A firm that rents out garden machines needs a robotic lawn mower for private lawns enclosed by a buried boundary wire. It mows by itself, returns to its station to charge and goes out again. Customers treat it as a rented thing: they carry it by whatever they can grip, hose it down, let it run into walls and leave it out all season. The firm's own staff repair it between rentals with ordinary tools, so worn parts must come off singly. In winter it stands in an unheated store at down to −20 °C.

Lawns are uneven and often steep. Some customers have larger lawns, so a longer run should be possible later without buying a new machine. Customers set the cutting height themselves, without tools. People, children and pets may be near, so EN 50636-2-107 applies.

It is a middle-priced product. Cost counts, but a machine that comes back broken costs the firm more.

| Need | Target or limit |
|---|---|
| Volume | 4,000 a year |
| Cutting width | at least 220 mm |
| Cutting height | 25 to 55 mm or more |
| Mowing speed | at least 25 m/min |
| Slope | 45% |
| Uneven ground | all wheels stay down when one stands 50 mm above the plane of the others |
| Mean power when mowing | 60 W |
| Run on one charge | 3 h |
| Length, width, height | at most 750, 550, 350 mm |
| Mass | at most 18 kg |
| Sealing | IP45 |
| Square push on the middle of the nose | 390 N |
| Blow on the emergency stop | 300 N |
| Blade at rest after a stop | within 2 s |
| Existing charging station | two contacts 132 mm apart, 163 mm above the floor; 29.4 V, 5 A |

**Design reasoning**

**What the lawn asks**

1. *Climbing sets the drive.* At the 18 kg limit, a 45% slope with a rolling drag of 0.1 asks 18 × 9.81 × (0.41 + 0.09) = 88 N. The machine comes out at 17.4 kg and asks 85 N.

2. *Rough handling sets the rest.* The cases are 390 N on the nose, 300 N on the stop button, and the machine held by one end.

**Keeping four wheels down**

3. *Two bodies on a lengthwise pivot.* A rigid four-wheeled frame lifts a wheel in a dip, and if that is a driven one, half the drive is gone. Sprung front wheels would stay down, but their sag would change the cutting height. So the rear body carries drives, battery and main board, the front one carries cutter and casters, and they roll 11° each way. Over casters 336 mm apart that gives 336 × sin 11° = 64 mm. With both casters swung inward their wheels stand only 270 mm apart: 10° would give 47 mm there and miss the 50 mm, 11° gives 52 mm. Between the drive wheels only the pivot and its stops reach across the 24 mm gap between the covers, so the roll doesn't close it, and the guards keep at least 5 mm from the wheels.

4. *The pivot is a hollow stainless tube in two polymer bushes.* Held by the rear alone, the front body (about 7.6 kg, 0.23 m ahead) bends it with 17 N m. Over 24 mm between bush centres that is 710 N a bush, or about 1.2 MPa. Its screws and inserts under a jerk are still to be worked out. Rubber buffers 62 mm to each side of the axis end the roll. The 22 mm bore takes both cables to the front.

**Driving on grass**

5. *Two driven rear wheels steer by their difference in speed; the casters follow.* A direct hub motor would have to give 5.7 N m itself at the mass limit. A 42 mm brushless motor gives 0.1 N m, and 0.1 × 100 × 0.7 = 7 N m after a 100:1 planetary gearbox, against 5.5 N m needed. The gearbox stands 15 N m. At 38 rpm a 260 mm wheel runs 31 m/min.

6. *Each wheel has two hollow EPDM tyres, 33 mm wide.* They hold no pressure, so a thorn can't flatten them, and one mould serves all four. Rings clamp their beads, so a torn tyre is changed by undoing screws. The wheel's middle overhangs its bearing by 27 mm; half the weight there bends the shaft with 2.3 N m. An aluminium hub takes torque on a 10 mm hexagon and tilt on the 12 mm round.

**Cutting, and keeping feet out**

7. *One rigid four-point blade, 250 mm across, 1.9 mm hardened 420 stainless.* Small loose razor blades need less power but frequent changes, which rental customers won't make. A 120 W motor drives it directly at 3,000 rpm with 0.38 N m. Braked with that torque, its 0.0012 kg m² stops in 0.0012 × 314 / 0.38 = 1.0 s.

8. *The motor and its blade move for height, not the body.* The motor stands in a cup that slides in the chassis and hangs from an M12 screw with a knob under a snap-off cap. The range is 20 to 65 mm. The 1.75 mm pitch is self-locking, at the price of 26 turns from end to end. Two clips on the screw end the travel, so a forced knob loads no housing. A rubber bellows seals the cup.

9. *Combs reach down to 38 mm above the ground.* The front one stands 66 mm clear of the blade's circle and the side ones about 80 mm, with a short return, about 40 mm clear, ahead of each drive wheel. The front corners stay open for the casters, so reach there is to be tested. At the back, 250 mm of body keeps the distance, but 100 mm above the ground; reach under it is to be tested too.

**Knocks, lifting and stopping**

10. *The bumper slides on two rods.* Rubber mounts would be cheaper but soft in every direction, with no defined trip point. Two springs give 2 × 0.30 N/mm × 21.5 mm = 13 N after 3 mm, about where a magnet leaves its Hall switch. After 12 mm, rubber rings take the load: 195 N a rod at 390 N, or about 2 MPa. The left rod runs in a round bush and the right one in a slot, so their spacing needn't be exact.

11. *The caster stems drop 8 mm when the machine is lifted*, and Hall switches see it. The controller brakes the blade at once.

12. *The stop button lands on a moulded collar after 4 mm*, before its switch reaches 4.5 mm. At 300 N the collar sees about 1 MPa.

**Power and wiring**

13. *Seven cells in series match the station's 29.4 V.* Three strings hold 25.9 V × 10.35 Ah = 268 Wh, or 268 / 60 = 4.5 h when new, which also serves larger lawns. Two would hold 179 Wh and just miss the 3 h, with 179 / 60 = 2.98 h. The 21 cells fill the bay. It opens from below, and the pack meets three contact posts without leads.

14. *Two 6 mm cables cross the pivot*, clamped on both sides. The blade motor's has a loop for the 45 mm of height travel. Leads to the rear cover have slack, so the cover can be laid aside. Two coils in the nose sense the boundary wire; steering home by it is to be tested.

**Making it at 4,000 a year**

- Tub, chassis, guards: injection moulded PP-GF30, stiff and unharmed by water. Draft on the walls, slides for side holes.
- Covers, hood, caps: injection moulded ASA, which stands sun; the gloss ones are lacquered.
- Wheel rims, motor cup, bumper carrier: injection moulded PA6-GF30, for strength at clamped joints.
- Tyres, treads, bellows, boot: compression moulded EPDM.
- Caster forks, whiskers, charge contacts: stamped.
- Blade: laser cut, hardened, ground.
- Pivot parts, flanges, hubs, rods, height screw: turned.
- Nose ballast: sawn from 60 × 20 mm stainless bar, drilled, and milled at its corners and lower edges.
- Gaskets: die-cut foam. The body gaskets are 4 mm high and squeezed 1.5 mm.
- Bought: gearmotors, blade motor, battery, bearings, bushes, seals, switches, keypad, coils, connectors, screws. Circuit boards are made to our layout.

**Assembly and service**

1. Fit gearmotors, contacts, pivot housing and main board to the tub.
2. Build the front chassis: pivot tube, casters, bumper, boards, cutter, guards, nose ballast.
3. Close it with shell and covers, then fit the blade.
4. Join the bodies, fit washer and circlip, plug in the cables.
5. Close the rear cover, then fit wheels, battery and lid.

Drive wheels, caster wheels, blade and battery each come off without opening a sealed body, and so does a guard once the drive wheel beside it is off. A caster's fork is held by a clip inside the front body, which must be opened for it.

**Check against the brief**

| Target | Verdict |
|---|---|
| Volume | suits the processes chosen; cycle time for 16,000 tyres to be worked out |
| Cutting width | met, 250 mm |
| Cutting height | met, 20 to 65 mm |
| Speed | met, 31 m/min |
| Slope | torque not yet shown: 6 N m a wheel allowed against 5.5 N m needed spares under a tenth, on an assumed drag that must be measured; grip of about 0.65 to be tested on wet grass, with a coarser tread if it slips |
| Uneven ground | met: 64 mm with the casters trailing, 62 mm in a tight turn, and 270 × sin 11° = 52 mm if both casters swing inward at once |
| Mean power | to be tested |
| Run | met at 60 W: 268 / 60 = 4.5 h new, less as the pack ages; 3 h takes 180 Wh, which is left until the pack has lost a third |
| Size | met: 666 × 464 × 310 mm; about 500 wide with both casters swung outward, about 315 high at full roll |
| Mass | met: 15.3 + 0.35 for the third string + 1.74 for the nose ballast = 17.4 kg |
| IP45 | to be tested |
| Nose, 390 N | rings see about 2 MPa, their limit to be worked out; whole load path to be tested |
| Stop, 300 N | collar met, about 1 MPa against about 40 for ASA; the cover under it to be tested |
| Blade stop | 1.0 s worked out; to be tested |
| EN 50636-2-107 | to be tested |
| Station | met, 132 and 163 mm; the pack takes 29.4 V and 5 A |
| −20 °C | pivot keeps 0.04 mm of play before tolerances, which must be reckoned in; to be tested |
| Cost | not costed |

Still open:

- The drive wheels stand 29 mm outside the bumper on each side, so a post there is felt only through the motors. If that proves too late, the bumper must reach past the wheels.
- On a 45% climb the nose carries only about 24 N (estimate) and may hop. The relay that cuts motor power therefore waits 0.4 to 0.9 s after both lift switches open. Whether EN 50636-2-107 allows that must be settled before release, or the nose made heavier.
- A full-speed run into a wall carries 2.3 J, of which the springs take 0.2 J. Within 390 N the rest would squeeze the 10 mm rings by 2 × 2,100 / 390 = 11 mm, so the peak is higher: the rings must be longer, and the peak force must be measured.
- A knock low on the bumper's lip bends the rods. About 11 N m is assumed, and the threaded ends are the weak point: half of it on a 4.6 mm neck alone gives 575 MPa, beyond the yield of 303 stainless, so they must be thicker.

What I don't accept is a nose that rears on a climb and tips the machine backwards. With both casters on a 50 mm bump on a 45% slope, the machine stands at 24 + 9 = 33°. Without ballast the nose would then lift at 4.8 N m a wheel, and the climb alone would ask 5.0 N m. So a stainless plate of 1.74 kg hangs under the nose, behind the comb. It brings the centre of gravity from 82 to 109 mm ahead of the axle and to 6 mm above it (estimates). The weight then holds the nose down with 17.4 × 9.81 × (0.109 × cos 33° − 0.006 × sin 33°) = 15 N m, or 7.5 N m a wheel. The controller limits each wheel to 6 N m through its motor's current, and the climb asks 5.5 N m. The same 6 N m holds for braking, which lifts the nose when the machine backs down a slope; there the gearbox's friction adds to the motor's torque, so the current must be lower. That the nose stays down when starting there is to be tested before release.

design.py (build123d, millimetres) builds the pieces and their assembly, and ends with product, the parts list, where each made piece names the folder of its shop programs. Part 1 of 4:

FILE: design.py
"""Articulated robotic lawn mower with twin drive wheels, a star blade and a sprung bumper."""

from functools import cache
from math import cos, hypot, radians, sin, tan

from build123d import *


# The origin lies on the floor under the middle of the drive axle; -y is forward, +x the mower's left.
SIDES = (1, -1)
UP, DOWN, FORE, AFT = (0, 0, 1), (0, 0, -1), (0, -1, 0), (0, 1, 0)
SKIN = 3  # wall of the covers
HULL = 4  # wall of tub and chassis
LIP = 2  # rim that stands round a cover's edge, with its play
GASKET_W, GASKET_H, GASKET_SQUEEZE = 4, 4, 1.5  # closed-cell foam, bonded to the cover's edge
DRAIN_W = 6  # notches that let the rain out of a rim
SHUT_OFF = 4  # lean of the faces on which the halves of a mould shut
CORNER, THIN_CORNER, ROOT = 1.5, 1.2, 0.8  # radii of the inside corners between moulded walls, and at the roots of ribs
BOSS_D, PILOT_D, CLEAR_D = 8.5, 3.1, 4.4  # for 3.9 thread-forming screws
SMALL_BOSS_D, SMALL_PILOT_D = 6.5, 2.3  # for 2.9 thread-forming screws
SUNK_D, SUNK_HEAD_D, SUNK_PILOT_D = 3.5, 7, 2.8  # countersunk thread-forming screws
WELL_D = 12  # screw wells that open downward
SCREW_SEAL_D, SCREW_SEAL_DEPTH = 6.4, 0.8  # seat of the O-ring round each screw that passes a sealed wall
RIB_T = 2.6  # at the root
BOARD_T, PRESS = 1.6, 0.09  # how far a seat in plastic is under size
PLUG_GRIP = 0.05  # how far a plug spreads its socket

# Drive wheels; sizes along the axle count from the inner tyre's middle
AXLE_Z = 130
TYRE_R, TYRE_W, TYRE_PITCH, TYRE_WALL = 130, 33, 37, 2.2
INNER_TYRE_X = 178.5
POCKETS, POCKET_DEPTH, POCKET_W = 24, 4.5, 24
SHOULDER_R, NECK_HALF = 110, 5.2
BEAD_R, BEAD_H, BEAD_HALF = 97.5, 3.5, 7.5
BEAD_GAP, BEAD_SQUEEZE, BEAD_TAPER = 1, 0.9, 5  # the rings press the two beads of a tyre together and up their tapered seats
RING_IN_R, RING_OUT_R, RING_T = 83, 104, 10.5
RING_SCREWS, RING_SCREW_R = 8, 92
WHEEL_TURN = {1: 26, -1: 15}  # where the ring screws stand
DISH_Z, DISH_RISE = 16, 6
NAVE_R, NAVE_FLOOR, NAVE_TOP = 27.5, 26.5, 34
HUB_CAP_R, HUB_CAP_TOP = 24, 39.5
HUB_D, HUB_L, HUB_CHAMFER, HUB_SCREW_R, HUB_HEX, HEX_PLAY = 42, 18, 0.8, 15.5, 10, 0.14  # the opening of a 10 socket to ISO 691
WHEEL_NECK_D, WHEEL_NECK_L, WHEEL_PILOT_D = 20, 7, 12.03  # the hub's neck sits on the round of the shaft
BACK_SCREW_R = 60

# Wheel gearmotors
POD_X, POD_SCREWS = 161, [(y, z) for y in (-27, 27) for z in (-15, 15)]
FLANGE_D, FLANGE_T, SPIGOT_D, SPIGOT_L, NOSE_D, NOSE_L = 74, 5, 46, 13, 29.5, 12
GEAR_D, GEAR_L, GEAR_RATIO, GEAR_SCREW_R, GEAR_PILOT_D = 42, 62, 100, 18, 26
WHEEL_MOTOR_L, SHAFT_D, TIE_SCREW_R = 54, 12, 17
MOTOR_PLUG, MOTOR_PLUG_AT = (15, 7, 16), (13, 5)  # its socket is sunk in the end shield: from the axis, and from the motor's end

# Rear body
REAR = [(80, -55, 20), (153, -73, 12), (153, 138, 7), (92, 177, 200)]  # half of the plan: x, y, corner radius
ARCH = [(-100, 242, 0), (16, 329, 130), (109, 220.5, 42), (190, 217.5, 0), (190, 100, 0), (-100, 100, 0)]  # y, z, radius
TUB_FLOOR, TUB_LEDGE, TUB_RIM = 100, 174, 178
KEEL = [(-90, TUB_FLOOR, 0), (116, TUB_FLOOR, 30), (190, 128, 0), (190, 220, 0), (-90, 220, 0)]
REAR_COVER_Z, REAR_DRAFT = TUB_LEDGE + GASKET_H - GASKET_SQUEEZE, 2.5
RIB_X, RIB_PITCH, RIB_GAP, RIB_SLOTS, RIB_BACK = 78, 10.9, 8.9, 7, ((78, 160), (152, 123))
SLOT_CORNER = 2.5  # the corners between two ribs
DOCK_HALF, DOCK_Y, DOCK_ROOF = 48, 125, TUB_LEDGE - SKIN
BREATHER_Y, BREATHER_D = 152, 6  # in the roof of the dock, out of the rain; both bodies breathe through it
FIN_X, FIN_Y, FIN_Z = 127, (82, 112), 78
CONTACT_X, CONTACT_Y, CONTACT_Z, CONTACT_H, CONTACT_T = 66, 175, 163, 18, 3.04
TANG_HALF, TANG_L, TANG_BARB = 6.75, 23, 0.6
TAB, TAB_LAP, RECEPTACLE = (6.3, 0.8, 16), 8, (9.5, 4, 15)  # flat plug DIN 46244 and its flag receptacle
GROMMET_FLANGE, GROMMET_WAIST, GROMMET_L, CONTACT_WINDOW = 1.2, 2.8, 5.3, (3.1, 8.1)  # half sizes of the window in the tub
CONTACT_SIDE = [(3, CONTACT_H / 2, 1.5), (0, CONTACT_H / 2, 0), (0, TANG_HALF, 0), (-GROMMET_FLANGE - GROMMET_L, TANG_HALF, 0),
                (-GROMMET_FLANGE - GROMMET_L, TANG_HALF + TANG_BARB, 0), (-11, TANG_HALF, 0), (-TANG_L, TANG_HALF, 3)]
CONTACT = [*CONTACT_SIDE, *((x, -y, r) for x, y, r in reversed(CONTACT_SIDE))]
TUB_DRAINS = [(CONTACT_X, 175, AFT), (153, 80, (1, 0, 0)), (115, -64, FORE)]  # x, y, way out; the cover's gate lies in the second
REAR_WELLS = [(128, -37, 248), (133, 52, 240), (110, 112, 200)]  # x, y, top
BAY_HALF, BAY_Y, BAY_TOP = 75, (32, 104), 163.5  # takes 21 cells of size 18650
LID_Y = sum(BAY_Y) / 2
LID_SCREWS = [(x, LID_Y + s * y) for s in SIDES for x, y in ((-85, 26), (0, 42.5), (85, 26))]
POLES = {"plus": (-19, 90), "minus": (-8, 90), "thermistor": (3, 90)}  # the battery's contacts, on which the main board is screwed
POLE_D, POLE_HEAD_D, POLE_HEAD_T, POLE_THREAD_L = 7, 8.5, 1, 8
BATTERY, LID_SIZE, LID_Z, LID_SEAT, LID_COLLAR_D = (148, 70, 54), (188, 103), 106, 108, 7  # the lid lies flush in the floor
TUB_RIB_X, TUB_CLAMP_AT = 24.5, (4, 166)  # ribs that carry the pivot's moment; y and z of the cable clamps on them
BOARD_SIZE, BOARD_Y, BOARD_Z = (190, 124), 78, 178
BOARD_POSTS = [(-46, -42), (14, -42), (73, -42), (-70, 25), (0, 25), (70, 25)]  # from the board's middle
BOARD_RESTS = [(-40, 56), (40, 56)]
SOCKETS = {  # the main board's sockets: kind, and place from the board's middle; only the two wheel motors share a kind
    "left motor": ("Signal socket", 60, -54), "right motor": ("Signal socket", -60, -54), "front": ("Loom socket", -25, -54),
    "blade motor": ("Blade socket", 0, -53), "blade sensors": ("Sensor socket", 17, -54), "charge": ("Power socket", -8, 39),
    "stop": ("Small socket", -42, 33), "rain": ("Rain socket", -84, 34), "keypad": ("Tail socket", 52, 44)}
SOCKET_SIZES = {"Signal socket": (16, 8, 18), "Loom socket": (19, 8, 18), "Sensor socket": (13, 8, 18), "Rain socket": (10, 8, 18),
                "Small socket": (7, 8, 18), "Blade socket": (14, 10, 21), "Power socket": (6, 10, 21),
                "Tail socket": (11, 3, 5)}  # with their plugs
HOOD = [(76, -90, 0), (82, 140, 30)]
HOOD_BOSSES = [(58, -28, 262), (58, 101, 211)]  # x, y, foot
STOP_Y, STOP_D, STOP_TOP, STOP_FLOOR, STOP_TRAVEL = -19, 43, 287, 266, 4
STOP_SKIRT = 9
STOP_BAY = [(33, -90, 0), (31, 16, 29)]
PROBES, PROBE_TOP, PROBE_L, PROBE_SEAT = [(s * 5, -43.3) for s in SIDES], 277, 30, 9
KEYPAD_AT, KEYPAD_TILT, KEYPAD_SIZE = (0, 61, 260), 30, (120, 46)
KEYPAD_WINDOW = [(66, 37, 14), (66, 87, 14)]
FLAP_HALF, FLAP_LEG, FLAP_FRONT, FLAP_APRON = 73, 13, 156, 204
FLAP_HINGE, FLAP_BACK, FLAP_FLOOR, FLAP_SWING = (168, 189), 162, 181, 100
FLAP_SEAM_X, SCOOP_HALF, SCOOP_DEPTH, GUTTER_HALF = 52, 55, 6.5, 7
FLAP_STUB_D, FLAP_STUB_L, FLAP_SEAT_D, FLAP_THROAT = 4, 3, 4.2, 3.75  # the flap's stubs click into slots in the cover

# Body pivot
PIVOT_Z, PIVOT_SWING = 132, 11
PIVOT_D, PIVOT_BORE, PIVOT_FLANGE_D, PIVOT_SPIGOT_D = 30, 22, 56, 28  # the largest plug passes the bore beside the other cable
PIVOT_POD_Y, CHASSIS_POD_Y = -63, -78
PIVOT_END_Y, HOUSING_END_Y, HOUSING_D, BUSH_OD = -19, -28, 42, 34
HOUSING_SCREWS = [(x, z) for x in (-31, 31) for z in (-14, 14)]
HOUSING_FLANGE_D = 80
PIVOT_SCREWS = [(x, z) for x in (-20, 20) for z in (-10, 10)]
BUFFER_X, BUFFER_Z, BUFFER_D, BUFFER_POST_D = 62, 116, 22, 14
CHASSIS_RIB_X, CHASSIS_CLAMP_AT, CLAMP_REACH = 32, (-118, 162), 11  # y and z of the cable clamps

# Front body
FRONT = [(87, -88, 10), (87, -303, 62), (212, -303, 34), (212, -376, 30), (72, -401, 150)]
COVER = [(87.5, -78, 8), (87.5, -303, 62), (213, -303, 34), (213, -376.5, 30), (68, -402, 14), (55, -424, 12)]
CHASSIS_FLOOR, CHASSIS_LEDGE, CHASSIS_RIM = 113, 149, 154
SHELL_Z = CHASSIS_LEDGE + GASKET_H - GASKET_SQUEEZE
COVER_CROWN, BAND_H = (-130, 222, 2080), 13  # y and z of the summit, radius
SPINE, SPINE_CROWN, SPINE_Z = [(68, -78, 22), (66, -387, 48)], (-125, 247.5, 1130), 205
CAP, CAP_CROWN, CAP_WAIST, CAP_FOOT = [(49, -90, 26), (49, -251, 48)], (-80, 310, 1550), 244, 231
BADGE, BADGE_RISE = [(0, -367, 120), (45, -360, 12), (31, -303, 12), (0, -293, 25), (-31, -303, 12), (-45, -360, 12)], 5
TOWER_TOP = 276
FRONT_WELLS = [(68, -112, 193), (60, -290, 187), (108, -368, 178)]  # x, y, top
WING_SCREWS = [(188, -324, 160)]  # they draw the shell's wings down from above: x, y, top of the post
POST_CORE_D, POST_TIP = 6.6, 17  # tall posts are hollow from below, up to the tip that takes the screw
CHASSIS_DRAINS = [(87, -150, (1, 0, 0)), (130, -391, FORE), (45, -88, AFT)]  # x, y, way out; the shell's gate lies in the last
WING_SLOT = (204, 205.6, -344, -337)
SPINE_BOSSES = [(50, -96), (50, -318)]
COMB_Y, COMB_PITCH, COMB_TIP, COMB_ARCH, TOOTH_W = -401, 35.5, 38, 71, 7
LUG_X, LUG_Y, LUG_Z = 195, (-404, -372), 127
BALLAST_HALF, BALLAST_Y, BALLAST_T, BALLAST_BORE = 95, (-385, -325), 20, 10  # a flat bar under the nose, behind the comb
BALLAST_SCREWS = [(76, -338), (76, -372)]

# Blade guards
BLADE_Y = -200
GUARD = [(50, -322, 0), (186, -322, 0), (208, -282, 14), (213, -205, 400), (206, -146, 7), (148, -143, 20), (132, -116, 40), (98, -92, 30),
         (50, -88, 0)]
DECK = [(-340, 116, 0), (-70, 137, 0), (-70, 20, 0), (-340, 20, 0)]
DOME_R = 139
DOME = [(0, 172, 0), (60, 169, 0), (DOME_R - 3, 159, 5), (DOME_R, 134, 9), (172, 116, 0), (172, 20, 0), (0, 20, 0)]
GUARD_SILL, GUARD_FRONT, GUARD_FOOT = 110, -273, (196, 221, -155.5, -135)
DOME_SLOT_PITCH, DOME_SLOT_W, DOME_SLOT_Z, VENT_D = 5.2, 6.5, 138, 4.5
GUARD_SCREWS = [(76, -146), (76, -199), (76, -252), (118, -314)]

# Cutter
CUT_Z, CUT_LOW, CUT_HIGH = 60, 20, 65
BLADE_R, BLADE_T, BLADE_ROOT, BLADE_TIP, BLADE_BEVEL, BLADE_SCREW_R = 125, 1.9, 30, 8, 25, 16
BLADE_HUB_D, BLADE_HUB_L, BLADE_HOLE_D = 44, 22, 5.5
MOTOR_D, MOTOR_L, MOTOR_SCREW_R, MOTOR_SHAFT_D, MOTOR_PILOT_D = 57, 78, 19, 10, 25
CARRIER_D, CARRIER_Z, CARRIER_TOP, ARM_Z = 70, 89, 235, 225
WELL_R, WELL_ROOF, GUIDE_FOOT = 62, 148, 128
BELLOWS_SCREW_R = 56
SCREW_Y, SCREW_FOOT, SCREW_PITCH, JOURNAL_D = -140, 170, 1.75, 8
NUT_D, NUT_T, NUT_BODY_D, NUT_SCREW_X = 34, 8, 18, 13
KNOB_D, KNOB_H = 44, 18

# Casters; sizes count from the stem's axis
STEM_X, STEM_Y, STEM_D, STEM_TOP, STEM_DROP = 168, -347, 10, 168, 8
CASTER_R, CASTER_W, TRAIL, CASTER_SCREW_R, TREAD_STRETCH = 47, 42, 33, 27, 1.1
CRUSH_RIBS, CRUSH_RIB_D, CRUSH = 6, 2, 0.2  # the ribs of a bearing's seat, and how far they are under size
CASTER_GATE_X = CASTER_R - 4.6  # a flat on the flange keeps the gate's stub off the tread
FORK_T, FORK_HALF, FORK_TOP, FORK_BEND = 3.04, 24, 108, 6
FORK_LEG = [(-15, 74, 30), (9, 54, 4), (9, 41, 4), (33, 33, 25), (57, 41, 4), (57, 53, 4), (40, 62, 25), (15, 82, 25)]  # y, z, radius
WHISKER_T, WHISKER_W, WHISKER_SCREW, WHISKER_HOLE_D, WHISKER_RING, WHISKER_BEND_R = 1.52, 9, 18, 3.3, (12.5, 17.5), 6.5
WHISKER_BENDS = ((-66, 16, 30), (37, 8, 30))  # where each tip bends in, its length and angle
STEM_TUBE_D, STEM_TUBE_TOP = 19.5, 152
STEM_CAP_BORE, STEM_CAP_WALL, STEM_CAP_Z = 18.2, 1.5, (147.5, 171)  # a rubber cap shuts each tube off from the inside
COIL_AT, COIL_LUG, LIFT_BOARD_Z = (142, -322), (10.5, 15, 2.5), 171.5  # reach, height and thickness of the coil's lugs

# Bumper
BUMPER_Y, BUMPER_R, BUMPER_DEPTH, BUMPER_HALF, BUMPER_Z = -487, 780, 32, 203, (114, 166)
BUMPER_LIP = [(100, 70, 9), (112, 104, 30), (136, 117, 0), (136, 130, 0)]  # x, z, radius
BUMPER_TRAVEL, BUMPER_BUFFER = 12, (7.5, 14, 10)  # free stroke; bore, outside and length of the rubber rings that end it
BUMPER_RIBS = [*((19 * k, 88) for k in range(-4, 5)), *((s * x, 115.5) for s in SIDES for x in (108, 140, 170))]  # x, foot
CARRIER_RIM = 8  # the bumper's inner ribs bear on it
CARRIER_RIB_T, CARRIER_RIB_H, CARRIER_RIB_PITCH = 2.2, 6.5, 9  # two ribs tie the boss of each rod to that rim, against a knock on the lip
BOOT_HALF, BOOT_Z, BOOT_Y, BOOT_H, BOOT_WALL = 64, 141, (-455, -404), 41, 1.8
CUFF_GROOVE, COLLAR_T, COLLAR_L, COLLAR_LIP_L = 1.4, 2, 7, 4.5  # each cuff of the boot is stretched over a collar and squeezed under a lip
# Each rod is guided at the nose and in a pillow block, so that a knock on the lip or on an end of the bar doesn't jam it
ROD_X, ROD_BORE, ROD_L, ROD_THREAD_L, CARRIER_SCREW_X = 40, 9.2, 143, 11, 76
ROD_FOOT_Y, ROD_CLIP_Y, ROD_BUSH = -448.5, -398.5, (8, 10, 12)
BUSH_PLAY = 0.2  # off the bumper rods and the caster stems, which must slide freely in bushes that close when they are pressed in
ROD_D = ROD_BUSH[0] - BUSH_PLAY
ROD_SLOT = (9.2, 8.2)  # the left rod runs in a bush; the right one floats sideways in this greased slot, so that their distance is free
BLOCK_Y, BLOCK_SIZE, BLOCK_RISE, BLOCK_PITCH = -312, (47, 9, 4), 10, 33  # pillow block: foot, height of the axis, distance of the holes
FINGER_Z, FINGER_D, FINGER_HOLE_D = 137.5, 14, 14.6  # the finger carries the magnet through the wall, inside the boot
BUMP_BOARD_AT, BUMP_BOARD_SIZE, LIFT_BOARD_SIZE = (0, -371, 127.5), (60, 48), (46, 26)
BUMP_SWITCH = (0, -21)  # from the bump board's middle
LOOM_PLUG, COIL_PLUG, LIFT_LEAD_PLUG, LIFT_PLUG = (0, 17), (23, 6), (23, -5), (-11, 8.5)  # from the middle of each board


# ---------------------------------------------------------------- drawing aids


def both(half):
    """A symmetric outline from the corners of its +x half."""
    return [*half, *((-x, y, r) for x, y, r in reversed(half))]


def oblong(u0, u1, v0, v1, r=0):
    return [(u0, v0, r), (u1, v0, r), (u1, v1, r), (u0, v1, r)]


def moved_in(corners, inset):
    """The corners (u, v, radius) of an outline, anticlockwise and moved inward by inset."""
    corners = [(*c, 0)[:3] for c in corners]
    if sum(a[0] * b[1] - b[0] * a[1] for a, b in zip(corners, corners[1:] + corners[:1])) < 0:
        corners.reverse()
    spots, moved = [Vector(u, v) for u, v, _ in corners], []
    for k, (_, _, r) in enumerate(corners):
        come, go = (spots[k] - spots[k - 1]).normalized(), (spots[(k + 1) % len(spots)] - spots[k]).normalized()
        tip = spots[k] + Vector(UP).cross(come + go) * (inset / (1 + come.dot(go)))
        moved.append((tip.X, tip.Y, max(r - inset * (1 if come.cross(go).Z > 0 else -1), 0.4) if r else 0))
    return moved


def outline(corners, inset=0, w=0):
    """A closed wire at height w through corners (u, v, radius), moved inward by inset."""
    spots, bends = [Vector(u, v, w) for u, v, _ in moved_in(corners, 0)], []
    for k, (u, v, r) in enumerate(moved_in(corners, inset)):
        come, go = (spots[k] - spots[k - 1]).normalized(), (spots[(k + 1) % len(spots)] - spots[k]).normalized()
        tip, half = Vector(u, v, w), radians(come.get_angle(go)) / 2
        bends.append((tip - come * r * tan(half), tip + (go - come).normalized() * (r / cos(half) - r), tip + go * r * tan(half)) if r else (tip,))
    edges = []
    for bend, following in zip(bends, bends[1:] + bends[:1]):
        if len(bend) == 3:
            edges.append(Edge.make_three_point_arc(*bend))
        edges.append(Edge.make_line(bend[-1], following[0]))
    return Wire(edges)


def sketch(corners, on=Plane.XY, w=0, inset=0):
    return on * Face(outline(corners, inset, w))


def section(corners, inset=0):
    """Half a section (radius, z) to revolve about z."""
    return sketch(corners, Plane.XZ, inset=inset)


def drafted(corners, w0, w1, draft=1, inset=0, on=Plane.XY):
    """The outline at w0, extruded to w1 and narrowing that way by the draft."""
    if not draft:
        return on * Solid.extrude(Face(outline(corners, inset, w0)), (0, 0, w1 - w0))
    return on * Solid.make_loft([outline(corners, inset, w0), outline(corners, inset + abs(w1 - w0) * tan(radians(draft)), w1)], ruled=True)


def post(u, v, w0, w1, d, draft=0.6, on=Plane.XY):
    """A round boss or core pin, d across at w0 and narrowing toward w1."""
    foot, long = Plane((u, v, w0), x_dir=(1, 0, 0), z_dir=(0, 0, w1 - w0)), abs(w1 - w0)
    return on * (Solid.make_cone(d / 2, d / 2 - long * tan(radians(draft)), long, foot) if draft else Solid.make_cylinder(d / 2, long, foot))


def pilot(u, v, w0, w1, d=PILOT_D, on=Plane.XY):
    """The cored hole for a thread-forming screw that enters at w0."""
    return post(u, v, w0, w1, d + 0.1, 0.55, on)


def turned(corners, u=0, v=0, inset=0):
    return Pos(u, v) * Solid.revolve(section(corners, inset), 360, Axis.Z)


def across(corners, inset=0, x0=-260, x1=260):
    """A side profile (y, z) extruded across the mower."""
    return drafted(corners, x0, x1, 0, inset, Plane.YZ)


def level(crown, y, drop=0):
    """The height of a crowned top at y."""
    summit_y, summit_z, r = crown
    return summit_z - r + ((r - drop) ** 2 - (y - summit_y) ** 2) ** 0.5


def under(crown, drop=0):
    """All that lies under a crowned top, lowered by drop."""
    a, b, c = [(-300, y, level(crown, y, drop)) for y in (-480, -250, -20)]
    side = Wire([Edge.make_three_point_arc(a, b, c), *Wire.make_polygon([c, (-300, c[1], 0), (-300, a[1], 0), a], close=False).edges()])
    return Solid.extrude(Face(side), (600, 0, 0))


def blended(solid, r, way=UP):
    """The solid with the rim of its top rounded."""
    top = [f for f in solid.faces() if f.normal_at().dot(Vector(way)) > 0.5]
    rim = [e for f in top for e in f.edges() if sum(e in g.edges() for g in top) == 1]
    return solid.solid().fillet(r, rim) if r > 0.5 else solid.solid()


def eased(solid, where, r=CORNER, hollow=False):
    """The solid with its sharp outside edges rounded, or its hollow ones, where(x, y, z) holds at their middle."""
    solid, sides, edges = solid.solid(), {}, []
    for face in solid.faces():
        for edge in face.edges():
            sides.setdefault(edge, []).append(face)
    for edge, faces in sides.items():
        if len(faces) == 2 and where(*(middle := edge.position_at(0.5))):
            a, b = (face.normal_at(middle) for face in faces)
            if a.get_angle(b) > 40 and (a.cross(b).dot(edge.tangent_at(0.5)) < 0) == hollow:
                edges.append(edge)
    return solid.fillet(r, edges)


def ring(count, r, start=0):
    return [(r * cos(radians(start + 360 * k / count)), r * sin(radians(start + 360 * k / count))) for k in range(count)]


def paired(spots):
    return [(s * x, *rest) for s in SIDES for x, *rest in spots]


def rib(x0, x1, y0, y1, z0, z1):
    """A rib whose root at z0 is the oblong given."""
    return drafted(oblong(*sorted((x0, x1)), *sorted((y0, y1))), z0, z1, 0.55)


def rooted(body, ribs):
    """The body with ribs on it, rounded where their flanks meet its floor and walls."""
    boxes = [rib.bounding_box() for rib in ribs]

    def on_flank(x, y, z):
        return any(box.min.X < x < box.max.X and box.min.Y < y < box.max.Y and box.min.Z < z < box.max.Z - 0.5 for box in boxes)

    return eased(body.fuse(*ribs), on_flank, ROOT, hollow=True)


def sealed_hole(x, y, top):
    """A screw's way through a wall, with the seat of its O-ring in the upper face."""
    return turned([(0, top + 1), (SCREW_SEAL_D / 2, top + 1), (SCREW_SEAL_D / 2, top - SCREW_SEAL_DEPTH), (CLEAR_D / 2, top - SCREW_SEAL_DEPTH),
                   (CLEAR_D / 2, top - SKIN - 1), (0, top - SKIN - 1)], x, y)


def drains(places, ledge, rim_top):
    """Notches through a rim, on both sides of the mower, down to its ledge."""
    sizes = [(x, y, 3.5 if way[0] else DRAIN_W / 2, DRAIN_W / 2 if way[0] else 3.5) for x, y, way in paired(places)]
    return [drafted(oblong(x - u, x + u, y - v, y + v), ledge, rim_top + 1, -SHUT_OFF) for x, y, u, v in sizes]


def sunk_hole(u, v, top, depth):
    """A through hole for a countersunk thread-forming screw whose head is flush at top."""
    r = SUNK_D / 2 + 0.15
    return turned([(0, top + 1), (SUNK_HEAD_D / 2 + 0.05, top + 1), (SUNK_HEAD_D / 2 + 0.05, top), (r, top - SUNK_HEAD_D / 2 - 0.05 + r),
                   (r + depth / 100, top - depth), (0, top - depth)], u, v)


def comb_gap(middle):
    """The arch between two teeth of a comb."""
    half = (COMB_PITCH - TOOTH_W) / 2
    return [(middle - half - 0.5, COMB_TIP - 10, 0), (middle + half + 0.5, COMB_TIP - 10, 0), (middle + half - 0.5, COMB_ARCH, 13),
            (middle - half + 0.5, COMB_ARCH, 13)]


def spot(point, way=UP, turn=0):
    """Places a piece with its z along way."""
    x_dir = (0, 1, 0) if abs(way[0]) > 0.9 else (1, 0, 0)
    return Plane(point, x_dir=x_dir, z_dir=way).location * Rot(0, 0, turn)


FRONTAL = Plane.XZ  # u = x, v = z, w = -y


# ---------------------------------------------------------------- drive wheels


def tyre_hollow(grow=0):
    """The core that is pulled out between the beads."""
    roof, floor, side, neck = TYRE_R - POCKET_DEPTH - TYRE_WALL, SHOULDER_R + TYRE_WALL, TYRE_W / 2 - TYRE_WALL, NECK_HALF - TYRE_WALL
    half = [(BEAD_R - 1, BEAD_GAP / 2, 0), (BEAD_R + 2.5, BEAD_GAP / 2, 0), (BEAD_R + BEAD_H + 1, neck, 0), (floor - 1, neck, 5),
            (floor + 1, side, 3), (roof, side, 1.5)]
    return turned([*half, *((r, -z, e) for r, z, e in reversed(half))], inset=-grow)


BEAD_HEEL_R = BEAD_R + BEAD_HALF * tan(radians(BEAD_TAPER))


def make_tyre():
    edge, crest = TYRE_W / 2, BEAD_R + BEAD_H
    half = [(BEAD_R - 0.4, 0, 0), (BEAD_HEEL_R - 0.4, BEAD_HALF + BEAD_SQUEEZE, 0.8), (crest, BEAD_HALF + BEAD_SQUEEZE, 0.8), (crest, NECK_HALF, 0),
            (SHOULDER_R - 1, NECK_HALF, 2.5), (SHOULDER_R + 1, edge, 5), (TYRE_R, edge, 0)]
    pocket = [(-POCKET_W / 2 - 0.5, edge + 2, 0), (-POCKET_W / 2 + 1, 0.5, 9), (POCKET_W / 2 - 1, 0.5, 9), (POCKET_W / 2 + 0.5, edge + 2, 0)]
    with BuildPart() as tyre:
        revolve(section([*half, *((r, -z, e) for r, z, e in reversed(half[1:]))]), Axis.Z)
        add(tyre_hollow(), mode=Mode.SUBTRACT)
        cutter = drafted(pocket, TYRE_R - POCKET_DEPTH, TYRE_R + 2, 0, on=Plane.YZ)
        add([Rot(0, 0, 180 * k / POCKETS) * Rot(180 * (k % 2), 0, 0) * cutter for k in range(2 * POCKETS)], mode=Mode.SUBTRACT)
    return tyre.part


def bead_seat():
    """Section of a ring from the tyre's middle out over its bead; the lip squeezes the neck."""
    crest = BEAD_R + BEAD_H
    return [(BEAD_R - 0.3, 0), (BEAD_R + 0.05, 0.5), (BEAD_HEEL_R, BEAD_HALF), (crest + 0.1, BEAD_HALF), (crest + 0.3, NECK_HALF - 0.2),
            (RING_OUT_R - 0.1, NECK_HALF - 0.2)]


def make_clamp_ring():
    groove = [(RING_IN_R + 2.6, -1), (BEAD_R - 2.7, -1), (BEAD_R - 2.9, BEAD_HALF), (RING_IN_R + 2.8, BEAD_HALF)]
    with BuildPart() as clamp:
        revolve(section([(RING_IN_R + 0.15, 0), *bead_seat(), (RING_OUT_R, BEAD_HALF), (RING_OUT_R - 0.1, RING_T - 2), (BEAD_R + 1, RING_T),
                         (RING_IN_R + 0.6, RING_T), (RING_IN_R, BEAD_HALF)]), Axis.Z)
        revolve(section(groove), Axis.Z, mode=Mode.SUBTRACT)
        add([post(x, y, BEAD_HALF + 0.5, 0, 8) for x, y in ring(2 * RING_SCREWS, RING_SCREW_R)])
        add([sunk_hole(x, y, RING_T, RING_T + 1) for x, y in ring(RING_SCREWS, RING_SCREW_R)], mode=Mode.SUBTRACT)
        add([post(x, y, -0.5, RING_T - 1.5, PILOT_D, 0.5) for x, y in ring(RING_SCREWS, RING_SCREW_R, 180 / RING_SCREWS)], mode=Mode.SUBTRACT)
    return clamp.part


def rim():
    """The rim under one tyre, from the tyre's middle to the middle of the twin wheel, with its bosses."""
    end, web = TYRE_PITCH / 2, BEAD_HALF + SKIN
    with BuildPart() as part:
        revolve(section([(RING_IN_R + 0.15, 0), *bead_seat(), (RING_OUT_R, BEAD_HALF), (RING_OUT_R - 0.1, web), (BEAD_R, web, CORNER),
                         (BEAD_R - 0.15, end), (RING_IN_R + 0.15, end), (RING_IN_R, BEAD_HALF)]), Axis.Z)
        for mouth, floor in ((-1, BEAD_HALF), (end + 1, web)):
            revolve(section([(RING_IN_R + 2.6, mouth), (BEAD_R - 2.2, mouth), (BEAD_R - 2.4, floor, THIN_CORNER),
                             (RING_IN_R + 2.8, floor, THIN_CORNER)]), Axis.Z, mode=Mode.SUBTRACT)
        add([post(x, y, BEAD_HALF + 0.5, end, 8.6) for x, y in ring(2 * RING_SCREWS, RING_SCREW_R)])
    return part.part


def make_rim_ring():
    long_screws = ring(RING_SCREWS, RING_SCREW_R, 180 / RING_SCREWS)
    with BuildPart() as part:
        add(rim())
        add([post(x, y, BEAD_HALF + 0.5, 0, 7.6) for x, y in ring(RING_SCREWS, RING_SCREW_R)])
        add([post(x, y, -0.5, 16, SUNK_PILOT_D, 0.5) for x, y in ring(RING_SCREWS, RING_SCREW_R)], mode=Mode.SUBTRACT)
        add([post(x, y, -0.5, BEAD_HALF, 8) for x, y in long_screws], mode=Mode.SUBTRACT)
        add([post(x, y, TYRE_PITCH / 2 + 0.5, BEAD_HALF - 0.5, CLEAR_D + 0.2) for x, y in long_screws], mode=Mode.SUBTRACT)
    return part.part


def hooks(corners):
    return [Rot(0, 0, 120 * k - 7) * Solid.revolve(section(corners), 14, Axis.Z) for k in range(3)]


def cap_windows():
    """The steel that forms the three hooks for the hub cap from behind."""
    top = NAVE_FLOOR + SKIN + 2
    return hooks([(HUB_CAP_R - 2, NAVE_FLOOR - 1), (HUB_CAP_R + 0.75, NAVE_FLOOR - 1), (HUB_CAP_R + 0.68, top), (HUB_CAP_R - 1.9, top)])


def make_wheel_body():
    seat, back = NAVE_FLOOR + SKIN, DISH_Z - SKIN
    dish = [(9.5, NAVE_FLOOR), (NAVE_R - 2.7, NAVE_FLOOR), (NAVE_R - 2.4, back + DISH_RISE), (RING_IN_R + 1.5, back), (RING_IN_R + 1.5, DISH_Z),
            (NAVE_R + 0.2, DISH_Z + DISH_RISE, 3),
            (NAVE_R, NAVE_TOP, 0.8), (HUB_CAP_R + 1.2, NAVE_TOP), (HUB_CAP_R + 0.8, seat), (9.5, seat)]
    hook = [(HUB_CAP_R + 0.1, seat - 0.5), (HUB_CAP_R + 2, seat - 0.5), (HUB_CAP_R + 2, NAVE_TOP - 0.3), (HUB_CAP_R + 1.1, NAVE_TOP - 0.3),
            (HUB_CAP_R + 0.1, seat + 2.6)]
    web = [(NAVE_R - 2, 6), (BACK_SCREW_R, 0), (RING_IN_R + 1, 0), (RING_IN_R + 1, back + 1.5), (NAVE_R - 2.3, back + DISH_RISE + 1)]
    with BuildPart() as body:
        add(rim())
        revolve(section(dish), Axis.Z)
        spoke = drafted(oblong(0, 90, -1.1, 1.1), 24, -1, 0.6) & drafted(web, -3, 3, 0, on=FRONTAL)
        add([Rot(0, 0, 45 * k) * spoke for k in range(8)])
        add([post(x, y, back + 3.5, 0, 7.6) for x, y in ring(4, BACK_SCREW_R)])
        add([post(x, y, BEAD_HALF + 0.5, 0, 8.6) for x, y in ring(RING_SCREWS, RING_SCREW_R, 180 / RING_SCREWS)])
        add([post(x, y, -0.5, 14, SUNK_PILOT_D, 0.5) for x, y in ring(4, BACK_SCREW_R)], mode=Mode.SUBTRACT)
        add([turned([(0, -1), (2.35, -1), (2.2, BEAD_HALF + 1.5), (2.35, 20), (0, 20)], x, y)
             for x, y in ring(RING_SCREWS, RING_SCREW_R, 180 / RING_SCREWS)], mode=Mode.SUBTRACT)
        add([post(x, y, TYRE_PITCH / 2 + 0.5, BEAD_HALF + SKIN, 4.6) for x, y in ring(RING_SCREWS, RING_SCREW_R)], mode=Mode.SUBTRACT)
        add([post(x, y, NAVE_FLOOR - 1, seat + 1, 4.5, 0) for x, y in ring(4, HUB_SCREW_R, 45)], mode=Mode.SUBTRACT)
        add(hooks(hook))
        add(cap_windows(), mode=Mode.SUBTRACT)
    return body.part


def make_hub_cap():
    h = HUB_CAP_TOP - NAVE_FLOOR - SKIN
    with BuildPart() as cap:
        revolve(section([(0, h), (HUB_CAP_R - 0.2, h, 2.2), (HUB_CAP_R, 1.9), (HUB_CAP_R + 0.55, 1.8), (HUB_CAP_R + 0.6, 1), (HUB_CAP_R - 0.3, 0),
                         (HUB_CAP_R - 1.6, 0), (HUB_CAP_R - 1.9, h - 2, 0.8), (0, h - 2)]), Axis.Z)
        add(drafted(oblong(-HUB_CAP_R - 2, -HUB_CAP_R, -2.5, 2.5), -1, 3, 0), mode=Mode.SUBTRACT)  # a gap in the bead takes the gate's stub
    return cap.part


def make_backing_disc():
    """Closes the back of the wheel"""
    with BuildPart() as disc:
        with BuildSketch():
            Circle(RING_IN_R - 0.6)
            Circle(NOSE_D / 2 + 1.5, mode=Mode.SUBTRACT)
        extrude(amount=SKIN)
        add([sunk_hole(x, y, SKIN, SKIN + 1) for x, y in ring(4, BACK_SCREW_R)], mode=Mode.SUBTRACT)
    return disc.part


def make_wheel_hub():
    """The 10 mm hexagon of the gearbox shaft drives it, and its 12 mm round keeps it from tilting"""
    r, neck, bore = HUB_D / 2, WHEEL_NECK_D / 2, WHEEL_PILOT_D / 2
    with BuildPart() as hub:
        revolve(section([(0, HUB_L), (r - HUB_CHAMFER, HUB_L), (r, HUB_L - HUB_CHAMFER), (r, HUB_CHAMFER), (r - HUB_CHAMFER, 0), (neck, 0),
                         (neck, -WHEEL_NECK_L), (bore + 0.5, -WHEEL_NECK_L), (bore, 0.5 - WHEEL_NECK_L), (bore, 0), (0, 0)]), Axis.Z)
        with BuildSketch():
            RegularPolygon((HUB_HEX + HEX_PLAY) / 2, 6, major_radius=False)
        extrude(amount=HUB_L, mode=Mode.SUBTRACT)
        with PolarLocations(HUB_SCREW_R, 4, 45):
            Hole(2)
    return hub.part


# ---------------------------------------------------------------- rear body


def rib_back(x):
    """The wall behind the ribs of the tub's rear corners."""
    (x0, y0), (x1, y1) = RIB_BACK
    return y0 + (y1 - y0) * (x - x0) / (x1 - x0)


def lid_plan(y=0):
    return oblong(-LID_SIZE[0] / 2, LID_SIZE[0] / 2, y - LID_SIZE[1] / 2, y + LID_SIZE[1] / 2, 7)


def well(x, y, floor, top, inset):
    """A screw well that opens downward."""
    return post(x, y, top - SKIN + inset, floor - 1, WELL_D + 2 * inset, -0.55)


def tub_hull(inset):
    return drafted(both(REAR), TUB_RIM + inset, TUB_FLOOR - 5, 1, inset - LIP) & across(KEEL, inset)


def tub_pockets(inset):
    """Bay and seat of the battery's lid; then the dock, the slots between the ribs, and the screw wells."""
    roof, thin = DOCK_ROOF + inset * 0.85, inset * SKIN / HULL
    bay = [drafted(oblong(-BAY_HALF, BAY_HALF, *BAY_Y, 4), TUB_FLOOR - 5, BAY_TOP + thin, 0.6, -thin),
           drafted(lid_plan(LID_Y), TUB_FLOOR - 5, LID_SEAT + thin, 1, -thin - 0.8)]
    pockets = [drafted(oblong(-DOCK_HALF, DOCK_HALF, DOCK_Y, 200, 5), TUB_FLOOR - 5, roof, 1, -inset - 1)]
    slots = [(RIB_X + k * RIB_PITCH, RIB_X + k * RIB_PITCH + RIB_GAP) for k in range(RIB_SLOTS)]
    for s in SIDES:
        for a, b in [(RIB_X, 170)] if inset else slots:
            back = [(s * x, rib_back(x), 0 if inset else SLOT_CORNER) for x in (a, b)]
            pockets.append(drafted([*back, (s * b, 200), (s * a, 200)], TUB_FLOOR - 5, roof, 0.55, -thin))
    if not inset:
        bay, pockets = ([blended(pocket, THIN_CORNER) for pocket in group] for group in (bay, pockets))
    return bay, [*pockets, *(well(x, y, TUB_FLOOR, top, thin) for x, y, top in paired(REAR_WELLS))]


@cache
def tub_form(inset=0):
    """The tub's outside as a filled body, or a body that lies inset under it."""
    bay, pockets = tub_pockets(inset)
    return tub_hull(inset).cut(*bay).cut(*pockets)


def tub_room():
    """The inside of the tub, rounded at the foot of every wall."""
    bay, pockets = tub_pockets(HULL)
    floor = drafted(oblong(-120, 120, 0, 140), TUB_FLOOR - 10, TUB_FLOOR + HULL, 0)
    return eased(tub_hull(HULL).cut(*pockets), lambda x, y, z: z < DOCK_ROOF).cut(eased(floor.fuse(*bay), lambda x, y, z: z > TUB_FLOOR, hollow=True))


def fin(s, inset=0):
    """A skid under the tail."""
    side = [(FIN_Y[0] - 14, TUB_FLOOR + 12, 0), (FIN_Y[0] + 10, FIN_Z, 4), (FIN_Y[1] - 4, FIN_Z, 4), (FIN_Y[1] + 4, TUB_FLOOR + 12, 0)]
    return drafted(oblong(s * FIN_X - 5, s * FIN_X + 5, 50, 130), TUB_FLOOR + 1 + 2 * inset, FIN_Z + inset, 4, inset) & across(side, inset)


def tub_side_cores(s):
    """What the side slide takes out: the seat of the motor flange and the holes of its inserts."""
    on = Plane((0, 0, AXLE_Z), x_dir=(0, 1, 0), z_dir=(s, 0, 0))
    return [post(0, 0, POD_X + 1, POD_X - 12, SPIGOT_D + 0.4, 0.55, on), *(post(u, v, POD_X + 1, POD_X - 9, 5, 0, on) for u, v in POD_SCREWS)]


def tub_front_cores():
    return [post(0, PIVOT_Z, 1 - PIVOT_POD_Y, -12 - PIVOT_POD_Y, HOUSING_D + 0.4, 0.55, FRONTAL),
            *(post(x, PIVOT_Z + z, 1 - PIVOT_POD_Y, -9 - PIVOT_POD_Y, 5, 0, FRONTAL) for x, z in HOUSING_SCREWS),
            *(post(s * BUFFER_X, BUFFER_Z, 1 - CHASSIS_POD_Y, -7 - PIVOT_POD_Y, BUFFER_POST_D - 5.6, 0.6, FRONTAL) for s in SIDES)]


def tub_rear_cores():
    return [drafted(oblong(s * CONTACT_X - w, s * CONTACT_X + w, CONTACT_Z - h, CONTACT_Z + h), -CONTACT_Y - 8, -y, draft, on=FRONTAL)
            for s in SIDES for w, h, y, draft in ((4.6, CONTACT_H / 2 + 0.8, CONTACT_Y - GROMMET_FLANGE, 1), (*CONTACT_WINDOW, CONTACT_Y - 6, 0))]


def make_rear_tub():
    with BuildPart() as tub:
        add(rooted(tub_form(), [fin(s) for s in SIDES]))
        add([post(x, y, TUB_FLOOR + 1, top, WELL_D + 2 * SKIN + 2 * (top - TUB_FLOOR) * tan(radians(0.55)) - 0.3, 0.55)
             for x, y, top in paired(REAR_WELLS)])
        for s in SIDES:
            on = Plane((0, 0, AXLE_Z), x_dir=(0, 1, 0), z_dir=(s, 0, 0))
            add([post(0, 0, POD_X - 9, POD_X, SPIGOT_D + 7, 1, on), *(post(u, v, POD_X - 9, POD_X, 10.5, 1, on) for u, v in POD_SCREWS)])
        add([post(0, PIVOT_Z, -8 - PIVOT_POD_Y, -PIVOT_POD_Y, HOUSING_D + 7, 1, FRONTAL),
             *(post(x, PIVOT_Z + z, -8 - PIVOT_POD_Y, -PIVOT_POD_Y, 10, 1, FRONTAL) for x, z in HOUSING_SCREWS)])
        add([post(s * BUFFER_X, BUFFER_Z, -8 - PIVOT_POD_Y, -CHASSIS_POD_Y, BUFFER_POST_D, 0.6, FRONTAL) for s in SIDES])
        add([tub_room(), *(fin(s, 2.6) for s in SIDES)], mode=Mode.SUBTRACT)
        add([well(x, y, TUB_FLOOR, top, 0) for x, y, top in paired(REAR_WELLS)], mode=Mode.SUBTRACT)
        add([tub_rebate(), *drains(TUB_DRAINS, TUB_LEDGE, TUB_RIM)], mode=Mode.SUBTRACT)
        add([*(post(x, BOARD_Y + y, BAY_TOP + 1, BOARD_Z, SMALL_BOSS_D) for x, y in BOARD_POSTS),
             *(post(x, BOARD_Y + y, DOCK_ROOF + 1, BOARD_Z, 4) for x, y in BOARD_RESTS)])
        add([post(x, y, LID_SEAT + 1, LID_SEAT + 14.5, BOSS_D) for x, y in LID_SCREWS])
        add(rooted(tub.part, [rib(s * TUB_RIB_X - RIB_T / 2 - 0.2, s * TUB_RIB_X + RIB_T / 2 + 0.2, -60, BAY_Y[0], TUB_FLOOR, 158) & tub_form(2)
                              for s in SIDES]), mode=Mode.REPLACE)
        add([post(s * TUB_RIB_X, TUB_CLAMP_AT[0], TUB_FLOOR + 1, TUB_CLAMP_AT[1], SMALL_BOSS_D + 0.5) for s in SIDES])
        add([*(pilot(x, BOARD_Y + y, BOARD_Z + 0.5, BOARD_Z - 10, SMALL_PILOT_D) for x, y in BOARD_POSTS),
             *(pilot(x, y, LID_SEAT - 0.5, LID_SEAT + 12) for x, y in LID_SCREWS),
             *(pilot(s * TUB_RIB_X, TUB_CLAMP_AT[0], TUB_CLAMP_AT[1] + 0.5, TUB_CLAMP_AT[1] - 12, SMALL_PILOT_D) for s in SIDES),
             *(sealed_hole(*at) for at in paired(REAR_WELLS)), post(0, BREATHER_Y, DOCK_ROOF - 1, TUB_LEDGE + 1, BREATHER_D - PRESS, 0),
             *(post(x, y, BAY_TOP - 1, BAY_TOP + h, d, 0) for x, y in POLES.values()
               for d, h in ((POLE_D - PRESS, SKIN + 1), (POLE_HEAD_D + 0.3, POLE_HEAD_T)))], mode=Mode.SUBTRACT)
        add([*tub_side_cores(1), *tub_side_cores(-1), *tub_front_cores(), *tub_rear_cores()], mode=Mode.SUBTRACT)
    return tub.part


def tub_rebate():
    """The ledge for the gasket, inside the rim."""
    return drafted(both(REAR), TUB_LEDGE, TUB_RIM + 1, -1, -0.2) - drafted(both(REAR), TUB_LEDGE - 1, TUB_RIM + 2, 0, GASKET_W + 0.5)


def gasket(plan):
    """Sticks to the edge of a cover and is squeezed onto the ledge of a rim"""
    with BuildPart() as part:
        extrude(sketch(both(plan)), GASKET_H)
        extrude(sketch(both(plan), inset=GASKET_W), GASKET_H, mode=Mode.SUBTRACT)
    return part.part


def make_rear_gasket():
    return gasket(REAR)


def over_arch(drop):
    """All that lies over the arch of the rear body, lowered by drop."""
    return Solid.make_box(400, 280, 200, Plane((-200, -95, 150))) - across(ARCH, drop)


@cache
def rear_skin(inset=0):
    return blended(drafted(both(REAR), REAR_COVER_Z - inset, 295, REAR_DRAFT, inset) & across(ARCH, inset), 4.5 - inset)


KEYPAD_PLANE = Plane(KEYPAD_AT, x_dir=(1, 0, 0), z_dir=(0, sin(radians(KEYPAD_TILT)), cos(radians(KEYPAD_TILT))))

def tail_hollows(inset):
    """A scoop for the fingers in front of the flap, and the gutter that drains the hood's recess into it."""
    start, top = HOOD[1][1], ARCH[3][1] + 1.5
    ramp = across([(start, top + 0.5), (FLAP_FRONT - 3, top - SCOOP_DEPTH), (200, top - SCOOP_DEPTH), (200, 250), (start, 250)], -inset)
    return [drafted(oblong(-SCOOP_HALF, SCOOP_HALF, start + 3, FLAP_BACK + 8, 7), 205, 240, -1, -inset) & ramp,
            drafted(oblong(-GUTTER_HALF, GUTTER_HALF, start - 5, FLAP_FRONT, 2), top - SCOOP_DEPTH + 1.5 - inset, 240, -1, -inset)]


@cache
def rear_cover_form(inset=0):
    """The rear cover as a filled body, sunk for hood, keypad, stop button and flap."""
    window = drafted(both(KEYPAD_WINDOW), 230, 290, 1, 1.2 + inset)
    above_pad = drafted(oblong(-90, 90, -60, 60), -inset, 60, 0, on=KEYPAD_PLANE)
    sunk = drafted(both(HOOD), 200, 295, -1, -inset) & over_arch(SKIN + 0.3 + inset)
    seat = drafted(oblong(-FLAP_HALF, FLAP_HALF, FLAP_FRONT, 200), 200, 240, -1, -inset - 0.3) & over_arch(SKIN + 0.3 + inset)
    notch = drafted(oblong(-FLAP_HALF, FLAP_HALF, FLAP_BACK, 200, 0 if inset else THIN_CORNER), FLAP_FLOOR - inset, 240, -1, -inset - 0.3)
    bay = drafted(both(STOP_BAY), STOP_FLOOR - inset, 295, -8, 2 - inset)
    if not inset:
        notch, bay = blended(notch, THIN_CORNER, DOWN), blended(bay, THIN_CORNER, DOWN)
    form = rear_skin(inset).cut(sunk).cut(seat).cut(notch).cut(*tail_hollows(inset)).cut(window & above_pad).fuse((window - above_pad) & across(ARCH, inset - 1))
    cups = [post(x, y, z - inset, 295, BOSS_D + 1.5 + 2 * inset, -1) for x, y, z in paired(HOOD_BOSSES)]
    return form.cut(bay, *cups)


def keypad_slot():
    return drafted(oblong(-9, 9, KEYPAD_AT[1] - 2, KEYPAD_AT[1] + 2, 1), KEYPAD_AT[2] + 5, KEYPAD_AT[2] - 6, 0.6)


def stop_collar():
    """Takes the blow on the stop button before the switch does; the gaps drain it."""
    r, top = STOP_D / 2, STOP_TOP - STOP_SKIRT - STOP_TRAVEL
    wall = turned([(r - 4, STOP_FLOOR - 1), (r + 1.5, STOP_FLOOR - 1), (r + 1.5, STOP_FLOOR), (r + 0.2, STOP_FLOOR, THIN_CORNER), (r, top),
                   (r - 2.4, top), (r - 2.6, STOP_FLOOR, THIN_CORNER), (r - 4, STOP_FLOOR)], 0, STOP_Y)
    return wall - drafted(oblong(-2, 2, STOP_Y - r - 3, STOP_Y + r + 3), STOP_FLOOR - 2, top + 1, -1)


def flap_slot_boss(s):
    """Keeps the slot of a flap stub blind"""
    y, z = FLAP_HINGE
    return rib(s * (FLAP_HALF + 2), s * (FLAP_HALF + FLAP_STUB_L + 3), y - 4, y + 5, 220, z - 4.5) & rear_cover_form(1)


def flap_slot(s):
    """The seat of a flap stub, and the throat through which it is pushed in from behind"""
    (y, z), near, far = FLAP_HINGE, s * (FLAP_HALF - 1), s * (FLAP_HALF + FLAP_STUB_L + 0.3)
    throat = [(y, z - FLAP_THROAT / 2), (y + 1.5, z - FLAP_THROAT / 2), (y + 8, z - FLAP_SEAT_D / 2 - 0.2), (y + 8, z + FLAP_SEAT_D / 2 + 0.2),
              (y + 1.5, z + FLAP_THROAT / 2), (y, z + FLAP_THROAT / 2)]
    return [post(y, z, near, far, FLAP_SEAT_D, 0, Plane.YZ), across(throat, 0, near, far)]


def rear_cover_room():
    """The inside of the cover, rounded ahead of the keypad, under the scoop and in the tail."""

    def rounded(x, y, z):
        return y < KEYPAD_WINDOW[0][1] and z > TUB_RIM or y > FLAP_FRONT and abs(x) < 1 and z > FLAP_APRON or y > FLAP_BACK and TUB_LEDGE < z < FLAP_APRON

    return eased(rear_cover_form(SKIN), rounded, THIN_CORNER)


def make_rear_cover():
    with BuildPart() as cover:
        add(rear_cover_form())
        add(rear_cover_room(), mode=Mode.SUBTRACT)
        for x, y, top in paired(REAR_WELLS):
            add(post(x, y, top, 290, BOSS_D - 0.5, -0.6) & across(ARCH, SKIN / 2))
            add(pilot(x, y, top - 0.5, 290) & across(ARCH, SKIN), mode=Mode.SUBTRACT)
        add([sealed_hole(*at) for at in paired(HOOD_BOSSES)], mode=Mode.SUBTRACT)
        add([stop_collar(), *(post(x, y, STOP_FLOOR - 1, STOP_FLOOR - PROBE_SEAT, 6.4) for x, y in PROBES), *(flap_slot_boss(s) for s in SIDES)])
        add([post(0, STOP_Y, STOP_FLOOR + 1, STOP_FLOOR - SKIN - 1, 12.2, 0),
             *(post(x, y, STOP_FLOOR + 1, STOP_FLOOR - PROBE_SEAT - 1, 3.1, 0) for x, y in PROBES), keypad_slot()], mode=Mode.SUBTRACT)
        add([*flap_slot(1), *flap_slot(-1)], mode=Mode.SUBTRACT)
    return cover.part


def make_hood():
    with BuildPart() as hood:
        add(drafted(both(HOOD), 200, 295, 0.6, -0.2) & rear_skin() & over_arch(SKIN))
        add([drafted(both(KEYPAD_WINDOW), 230, 295, -1), drafted(both(STOP_BAY), STOP_FLOOR, 295, -8, 1.8)], mode=Mode.SUBTRACT)
        for x, y, z in paired(HOOD_BOSSES):
            add(post(x, y, z, 290, BOSS_D - 1, -0.6) & across(ARCH, SKIN / 2))
            add(pilot(x, y, z - 0.5, 290) & across(ARCH, SKIN - 0.6), mode=Mode.SUBTRACT)
    return hood.part


def flap_window():
    return drafted([(-FLAP_HALF + FLAP_LEG - 0.6, 170, 0), (FLAP_HALF - FLAP_LEG + 0.6, 170, 0), (FLAP_HALF - FLAP_LEG, FLAP_APRON, 4),
                    (-FLAP_HALF + FLAP_LEG, FLAP_APRON, 4)], -190, -150, 0, on=FRONTAL)


def flap_form(inset=0):
    return drafted(oblong(-FLAP_HALF, FLAP_HALF, FLAP_FRONT - 4 * inset, 200), FLAP_FLOOR + 1.5 - inset, 230, 0.6, inset) & rear_skin(inset)


def flap_cut():
    """Clears the cover's tail under the flap's top, and rounds the legs about the hinge."""
    (y, z), top, foot = FLAP_HINGE, ARCH[3][1], FLAP_BACK + 2.8
    return across([(140, 170), (y + 12, 170), (y + 12, z + 7), (y + 4.5, z - 5), (foot, z - 5, 4.5),
                   (foot - (top - z + 5) * tan(radians(SHUT_OFF)), top), (140, top)]) & across(ARCH, SKIN)


def flap_seams():
    return [drafted(oblong(s * FLAP_SEAM_X - 0.5, s * FLAP_SEAM_X + 0.5, FLAP_FRONT - 1, 200), FLAP_APRON - 1, 230, -0.6) - rear_skin(0.5)
            for s in SIDES]


def make_flap():
    with BuildPart() as flap:
        add(flap_form())
        add([flap_form(SKIN), flap_cut(), flap_window(), *flap_seams()], mode=Mode.SUBTRACT)
        add([post(*FLAP_HINGE, s * (FLAP_HALF - 1), s * (FLAP_HALF + FLAP_STUB_L), FLAP_STUB_D, 0, Plane.YZ) for s in SIDES])
    return flap.part


def make_stop_button():
    """A ring under its top centres the spring."""
    r = STOP_D / 2
    with BuildPart() as button:
        revolve(section([(0, 0), (r - 0.3, -1, 3), (r, -STOP_SKIRT), (r - 2.2, -STOP_SKIRT), (r - 2.5, -3, 1), (11.5, -3), (11.3, -5), (10.3, -5),
                         (10.1, -3), (5.2, -3), (5, -9), (3.3, -9), (3 - PRESS / 2, -8.5), (3 - PRESS / 2, -3), (0, -3)]), Axis.Z)
    return button.part


def make_keypad():
    """Four embossed keys and three lamps on a membrane."""
    with BuildPart() as keypad:
        with BuildSketch():
            RectangleRounded(*KEYPAD_SIZE, 10)
        extrude(amount=1)
        with BuildSketch(Plane.XY.offset(1)):
            with Locations((0, -8)), GridLocations(27, 0, 4, 1):
                RectangleRounded(17, 14, 3)
            with Locations((-40, 11), (0, 5), (40, 11)):
                Circle(2)
        extrude(amount=0.6)
    return keypad.part


def make_charge_contact():
    """The edge of this plate meets the station; its barbs catch behind the grommet, and a flat plug is soldered to its tang before it goes in."""
    with BuildPart() as contact:
        extrude(sketch(CONTACT), CONTACT_T)
    return contact.part


def make_contact_tab():
    """Lies along -x from the end of the tang."""
    wide, thick, long = TAB
    with BuildPart() as tab:
        extrude(sketch([(TAB_LAP, -wide / 2), (TAB_LAP, wide / 2), (TAB_LAP - long, wide / 2, 1), (TAB_LAP - long, -wide / 2, 1)]), thick)
    return tab.part


def make_tab_receptacle():
    """Its lead leaves toward +y."""
    (long, thick, high), (wide, blade, _) = RECEPTACLE, TAB
    with BuildPart() as receptacle:
        extrude(sketch(oblong(-0.5 - long, -0.5, -4.5, high - 4.5, 1), w=(blade - thick) / 2), thick)
        extrude(sketch(oblong(0.5 - long, 0, -wide / 2, wide / 2), w=PLUG_GRIP / 2), blade - PLUG_GRIP, mode=Mode.SUBTRACT)
    return receptacle.part


def make_probe_receptacle():
    """Its mouth is z = 0."""
    with BuildPart() as receptacle:
        revolve(section([(1.5, 0), (2.5, 0), (2.5, -14), (0, -14), (0, -9), (1.5, -9)]), Axis.Z)
    return receptacle.part


def make_breather():
    """The shoulder of its head is z = 0."""
    r = BREATHER_D / 2
    with BuildPart() as breather:
        revolve(section([(0, -4), (6, -4, 1), (6, 0), (r, 0), (r, 5), (r - 0.6, 6), (0, 6)]), Axis.Z)
    return breather.part


def make_contact_grommet():
    """Seals a contact in its window; the underside of its flange is z = 0"""
    w, h = CONTACT_WINDOW
    waist = oblong(-w - 0.2, w + 0.2, -h - 0.2, h + 0.2, 0.6)
    with BuildPart() as grommet:
        extrude(sketch(waist, inset=-1), GROMMET_FLANGE)
        extrude(sketch(waist), -GROMMET_WAIST)
        loft([sketch(waist, w=-GROMMET_WAIST, inset=-0.6), sketch(waist, w=-GROMMET_L, inset=0.3)], ruled=True)
        extrude(sketch(oblong(0.1 - CONTACT_T / 2, CONTACT_T / 2 - 0.1, 0.1 - TANG_HALF, TANG_HALF - 0.1)), GROMMET_L + 1, both=True,
                mode=Mode.SUBTRACT)
    return grommet.part


# ---------------------------------------------------------------- front body

BOOT_PLAN = oblong(-BOOT_HALF + 6, BOOT_HALF - 6, -BOOT_H / 2 + 4, BOOT_H / 2 - 4, 4)  # the collars on which the boot sits
GUIDE_TOP = ARM_Z - (CUT_Z - CUT_LOW) - 1  # just under the carrier's arm at the lowest cut
ROD_BOSS_Y = ROD_FOOT_Y + BUMPER_BUFFER[2] + BUMPER_TRAVEL  # the bumper's rubber rings meet the chassis here
BLOCK_POSTS = [(s * ROD_X + t * BLOCK_PITCH / 2, BLOCK_Y, BOOT_Z - BLOCK_RISE) for s in SIDES for t in SIDES]
STOP_RIB_Z = PIVOT_Z + (BUFFER_Z - PIVOT_Z) * cos(radians(PIVOT_SWING)) + BUFFER_X * sin(radians(PIVOT_SWING)) + BUFFER_D / 2
LIFT_POSTS = [(-17, 0), (17, 0)]  # from the lift board's middle, which lies over the stem
COIL_POSTS = [(s * COIL_AT[0] + t * COIL_LUG[0], COIL_AT[1], CHASSIS_FLOOR + HULL + COIL_LUG[1]) for s in SIDES for t in SIDES]
BUMP_POSTS = [(x, y) for x in (-24, 24) for y in (-18, 18)]
TALL_SMALL_POSTS = paired([*((STEM_X + u, STEM_Y + v, LIFT_BOARD_Z) for u, v in LIFT_POSTS), (CHASSIS_RIB_X, *CHASSIS_CLAMP_AT)])
TALL_POSTS = TALL_SMALL_POSTS + paired(WING_SCREWS)


@cache
def chassis_form(inset=0):
    """The chassis as a filled body, or a body that lies inset under its outside."""
    thin = inset * SKIN / HULL
    form = drafted(both(FRONT), CHASSIS_RIM + inset, CHASSIS_FLOOR + inset * 0.9, 1, inset - LIP)
    motor_well = blended(post(0, BLADE_Y, WELL_ROOF + thin, CHASSIS_FLOOR - 1, 2 * (WELL_R + thin), -1), CORNER)
    form = blended(form, max(5 - inset, CORNER), DOWN)
    return form.cut(motor_well, *(well(x, y, CHASSIS_FLOOR, top, thin) for x, y, top in paired(FRONT_WELLS)))


def chassis_rebate():
    return drafted(both(FRONT), CHASSIS_LEDGE, 170, -0.6, -0.2) - drafted(both(FRONT), CHASSIS_LEDGE - 1, 171, 0, GASKET_W + 0.5)
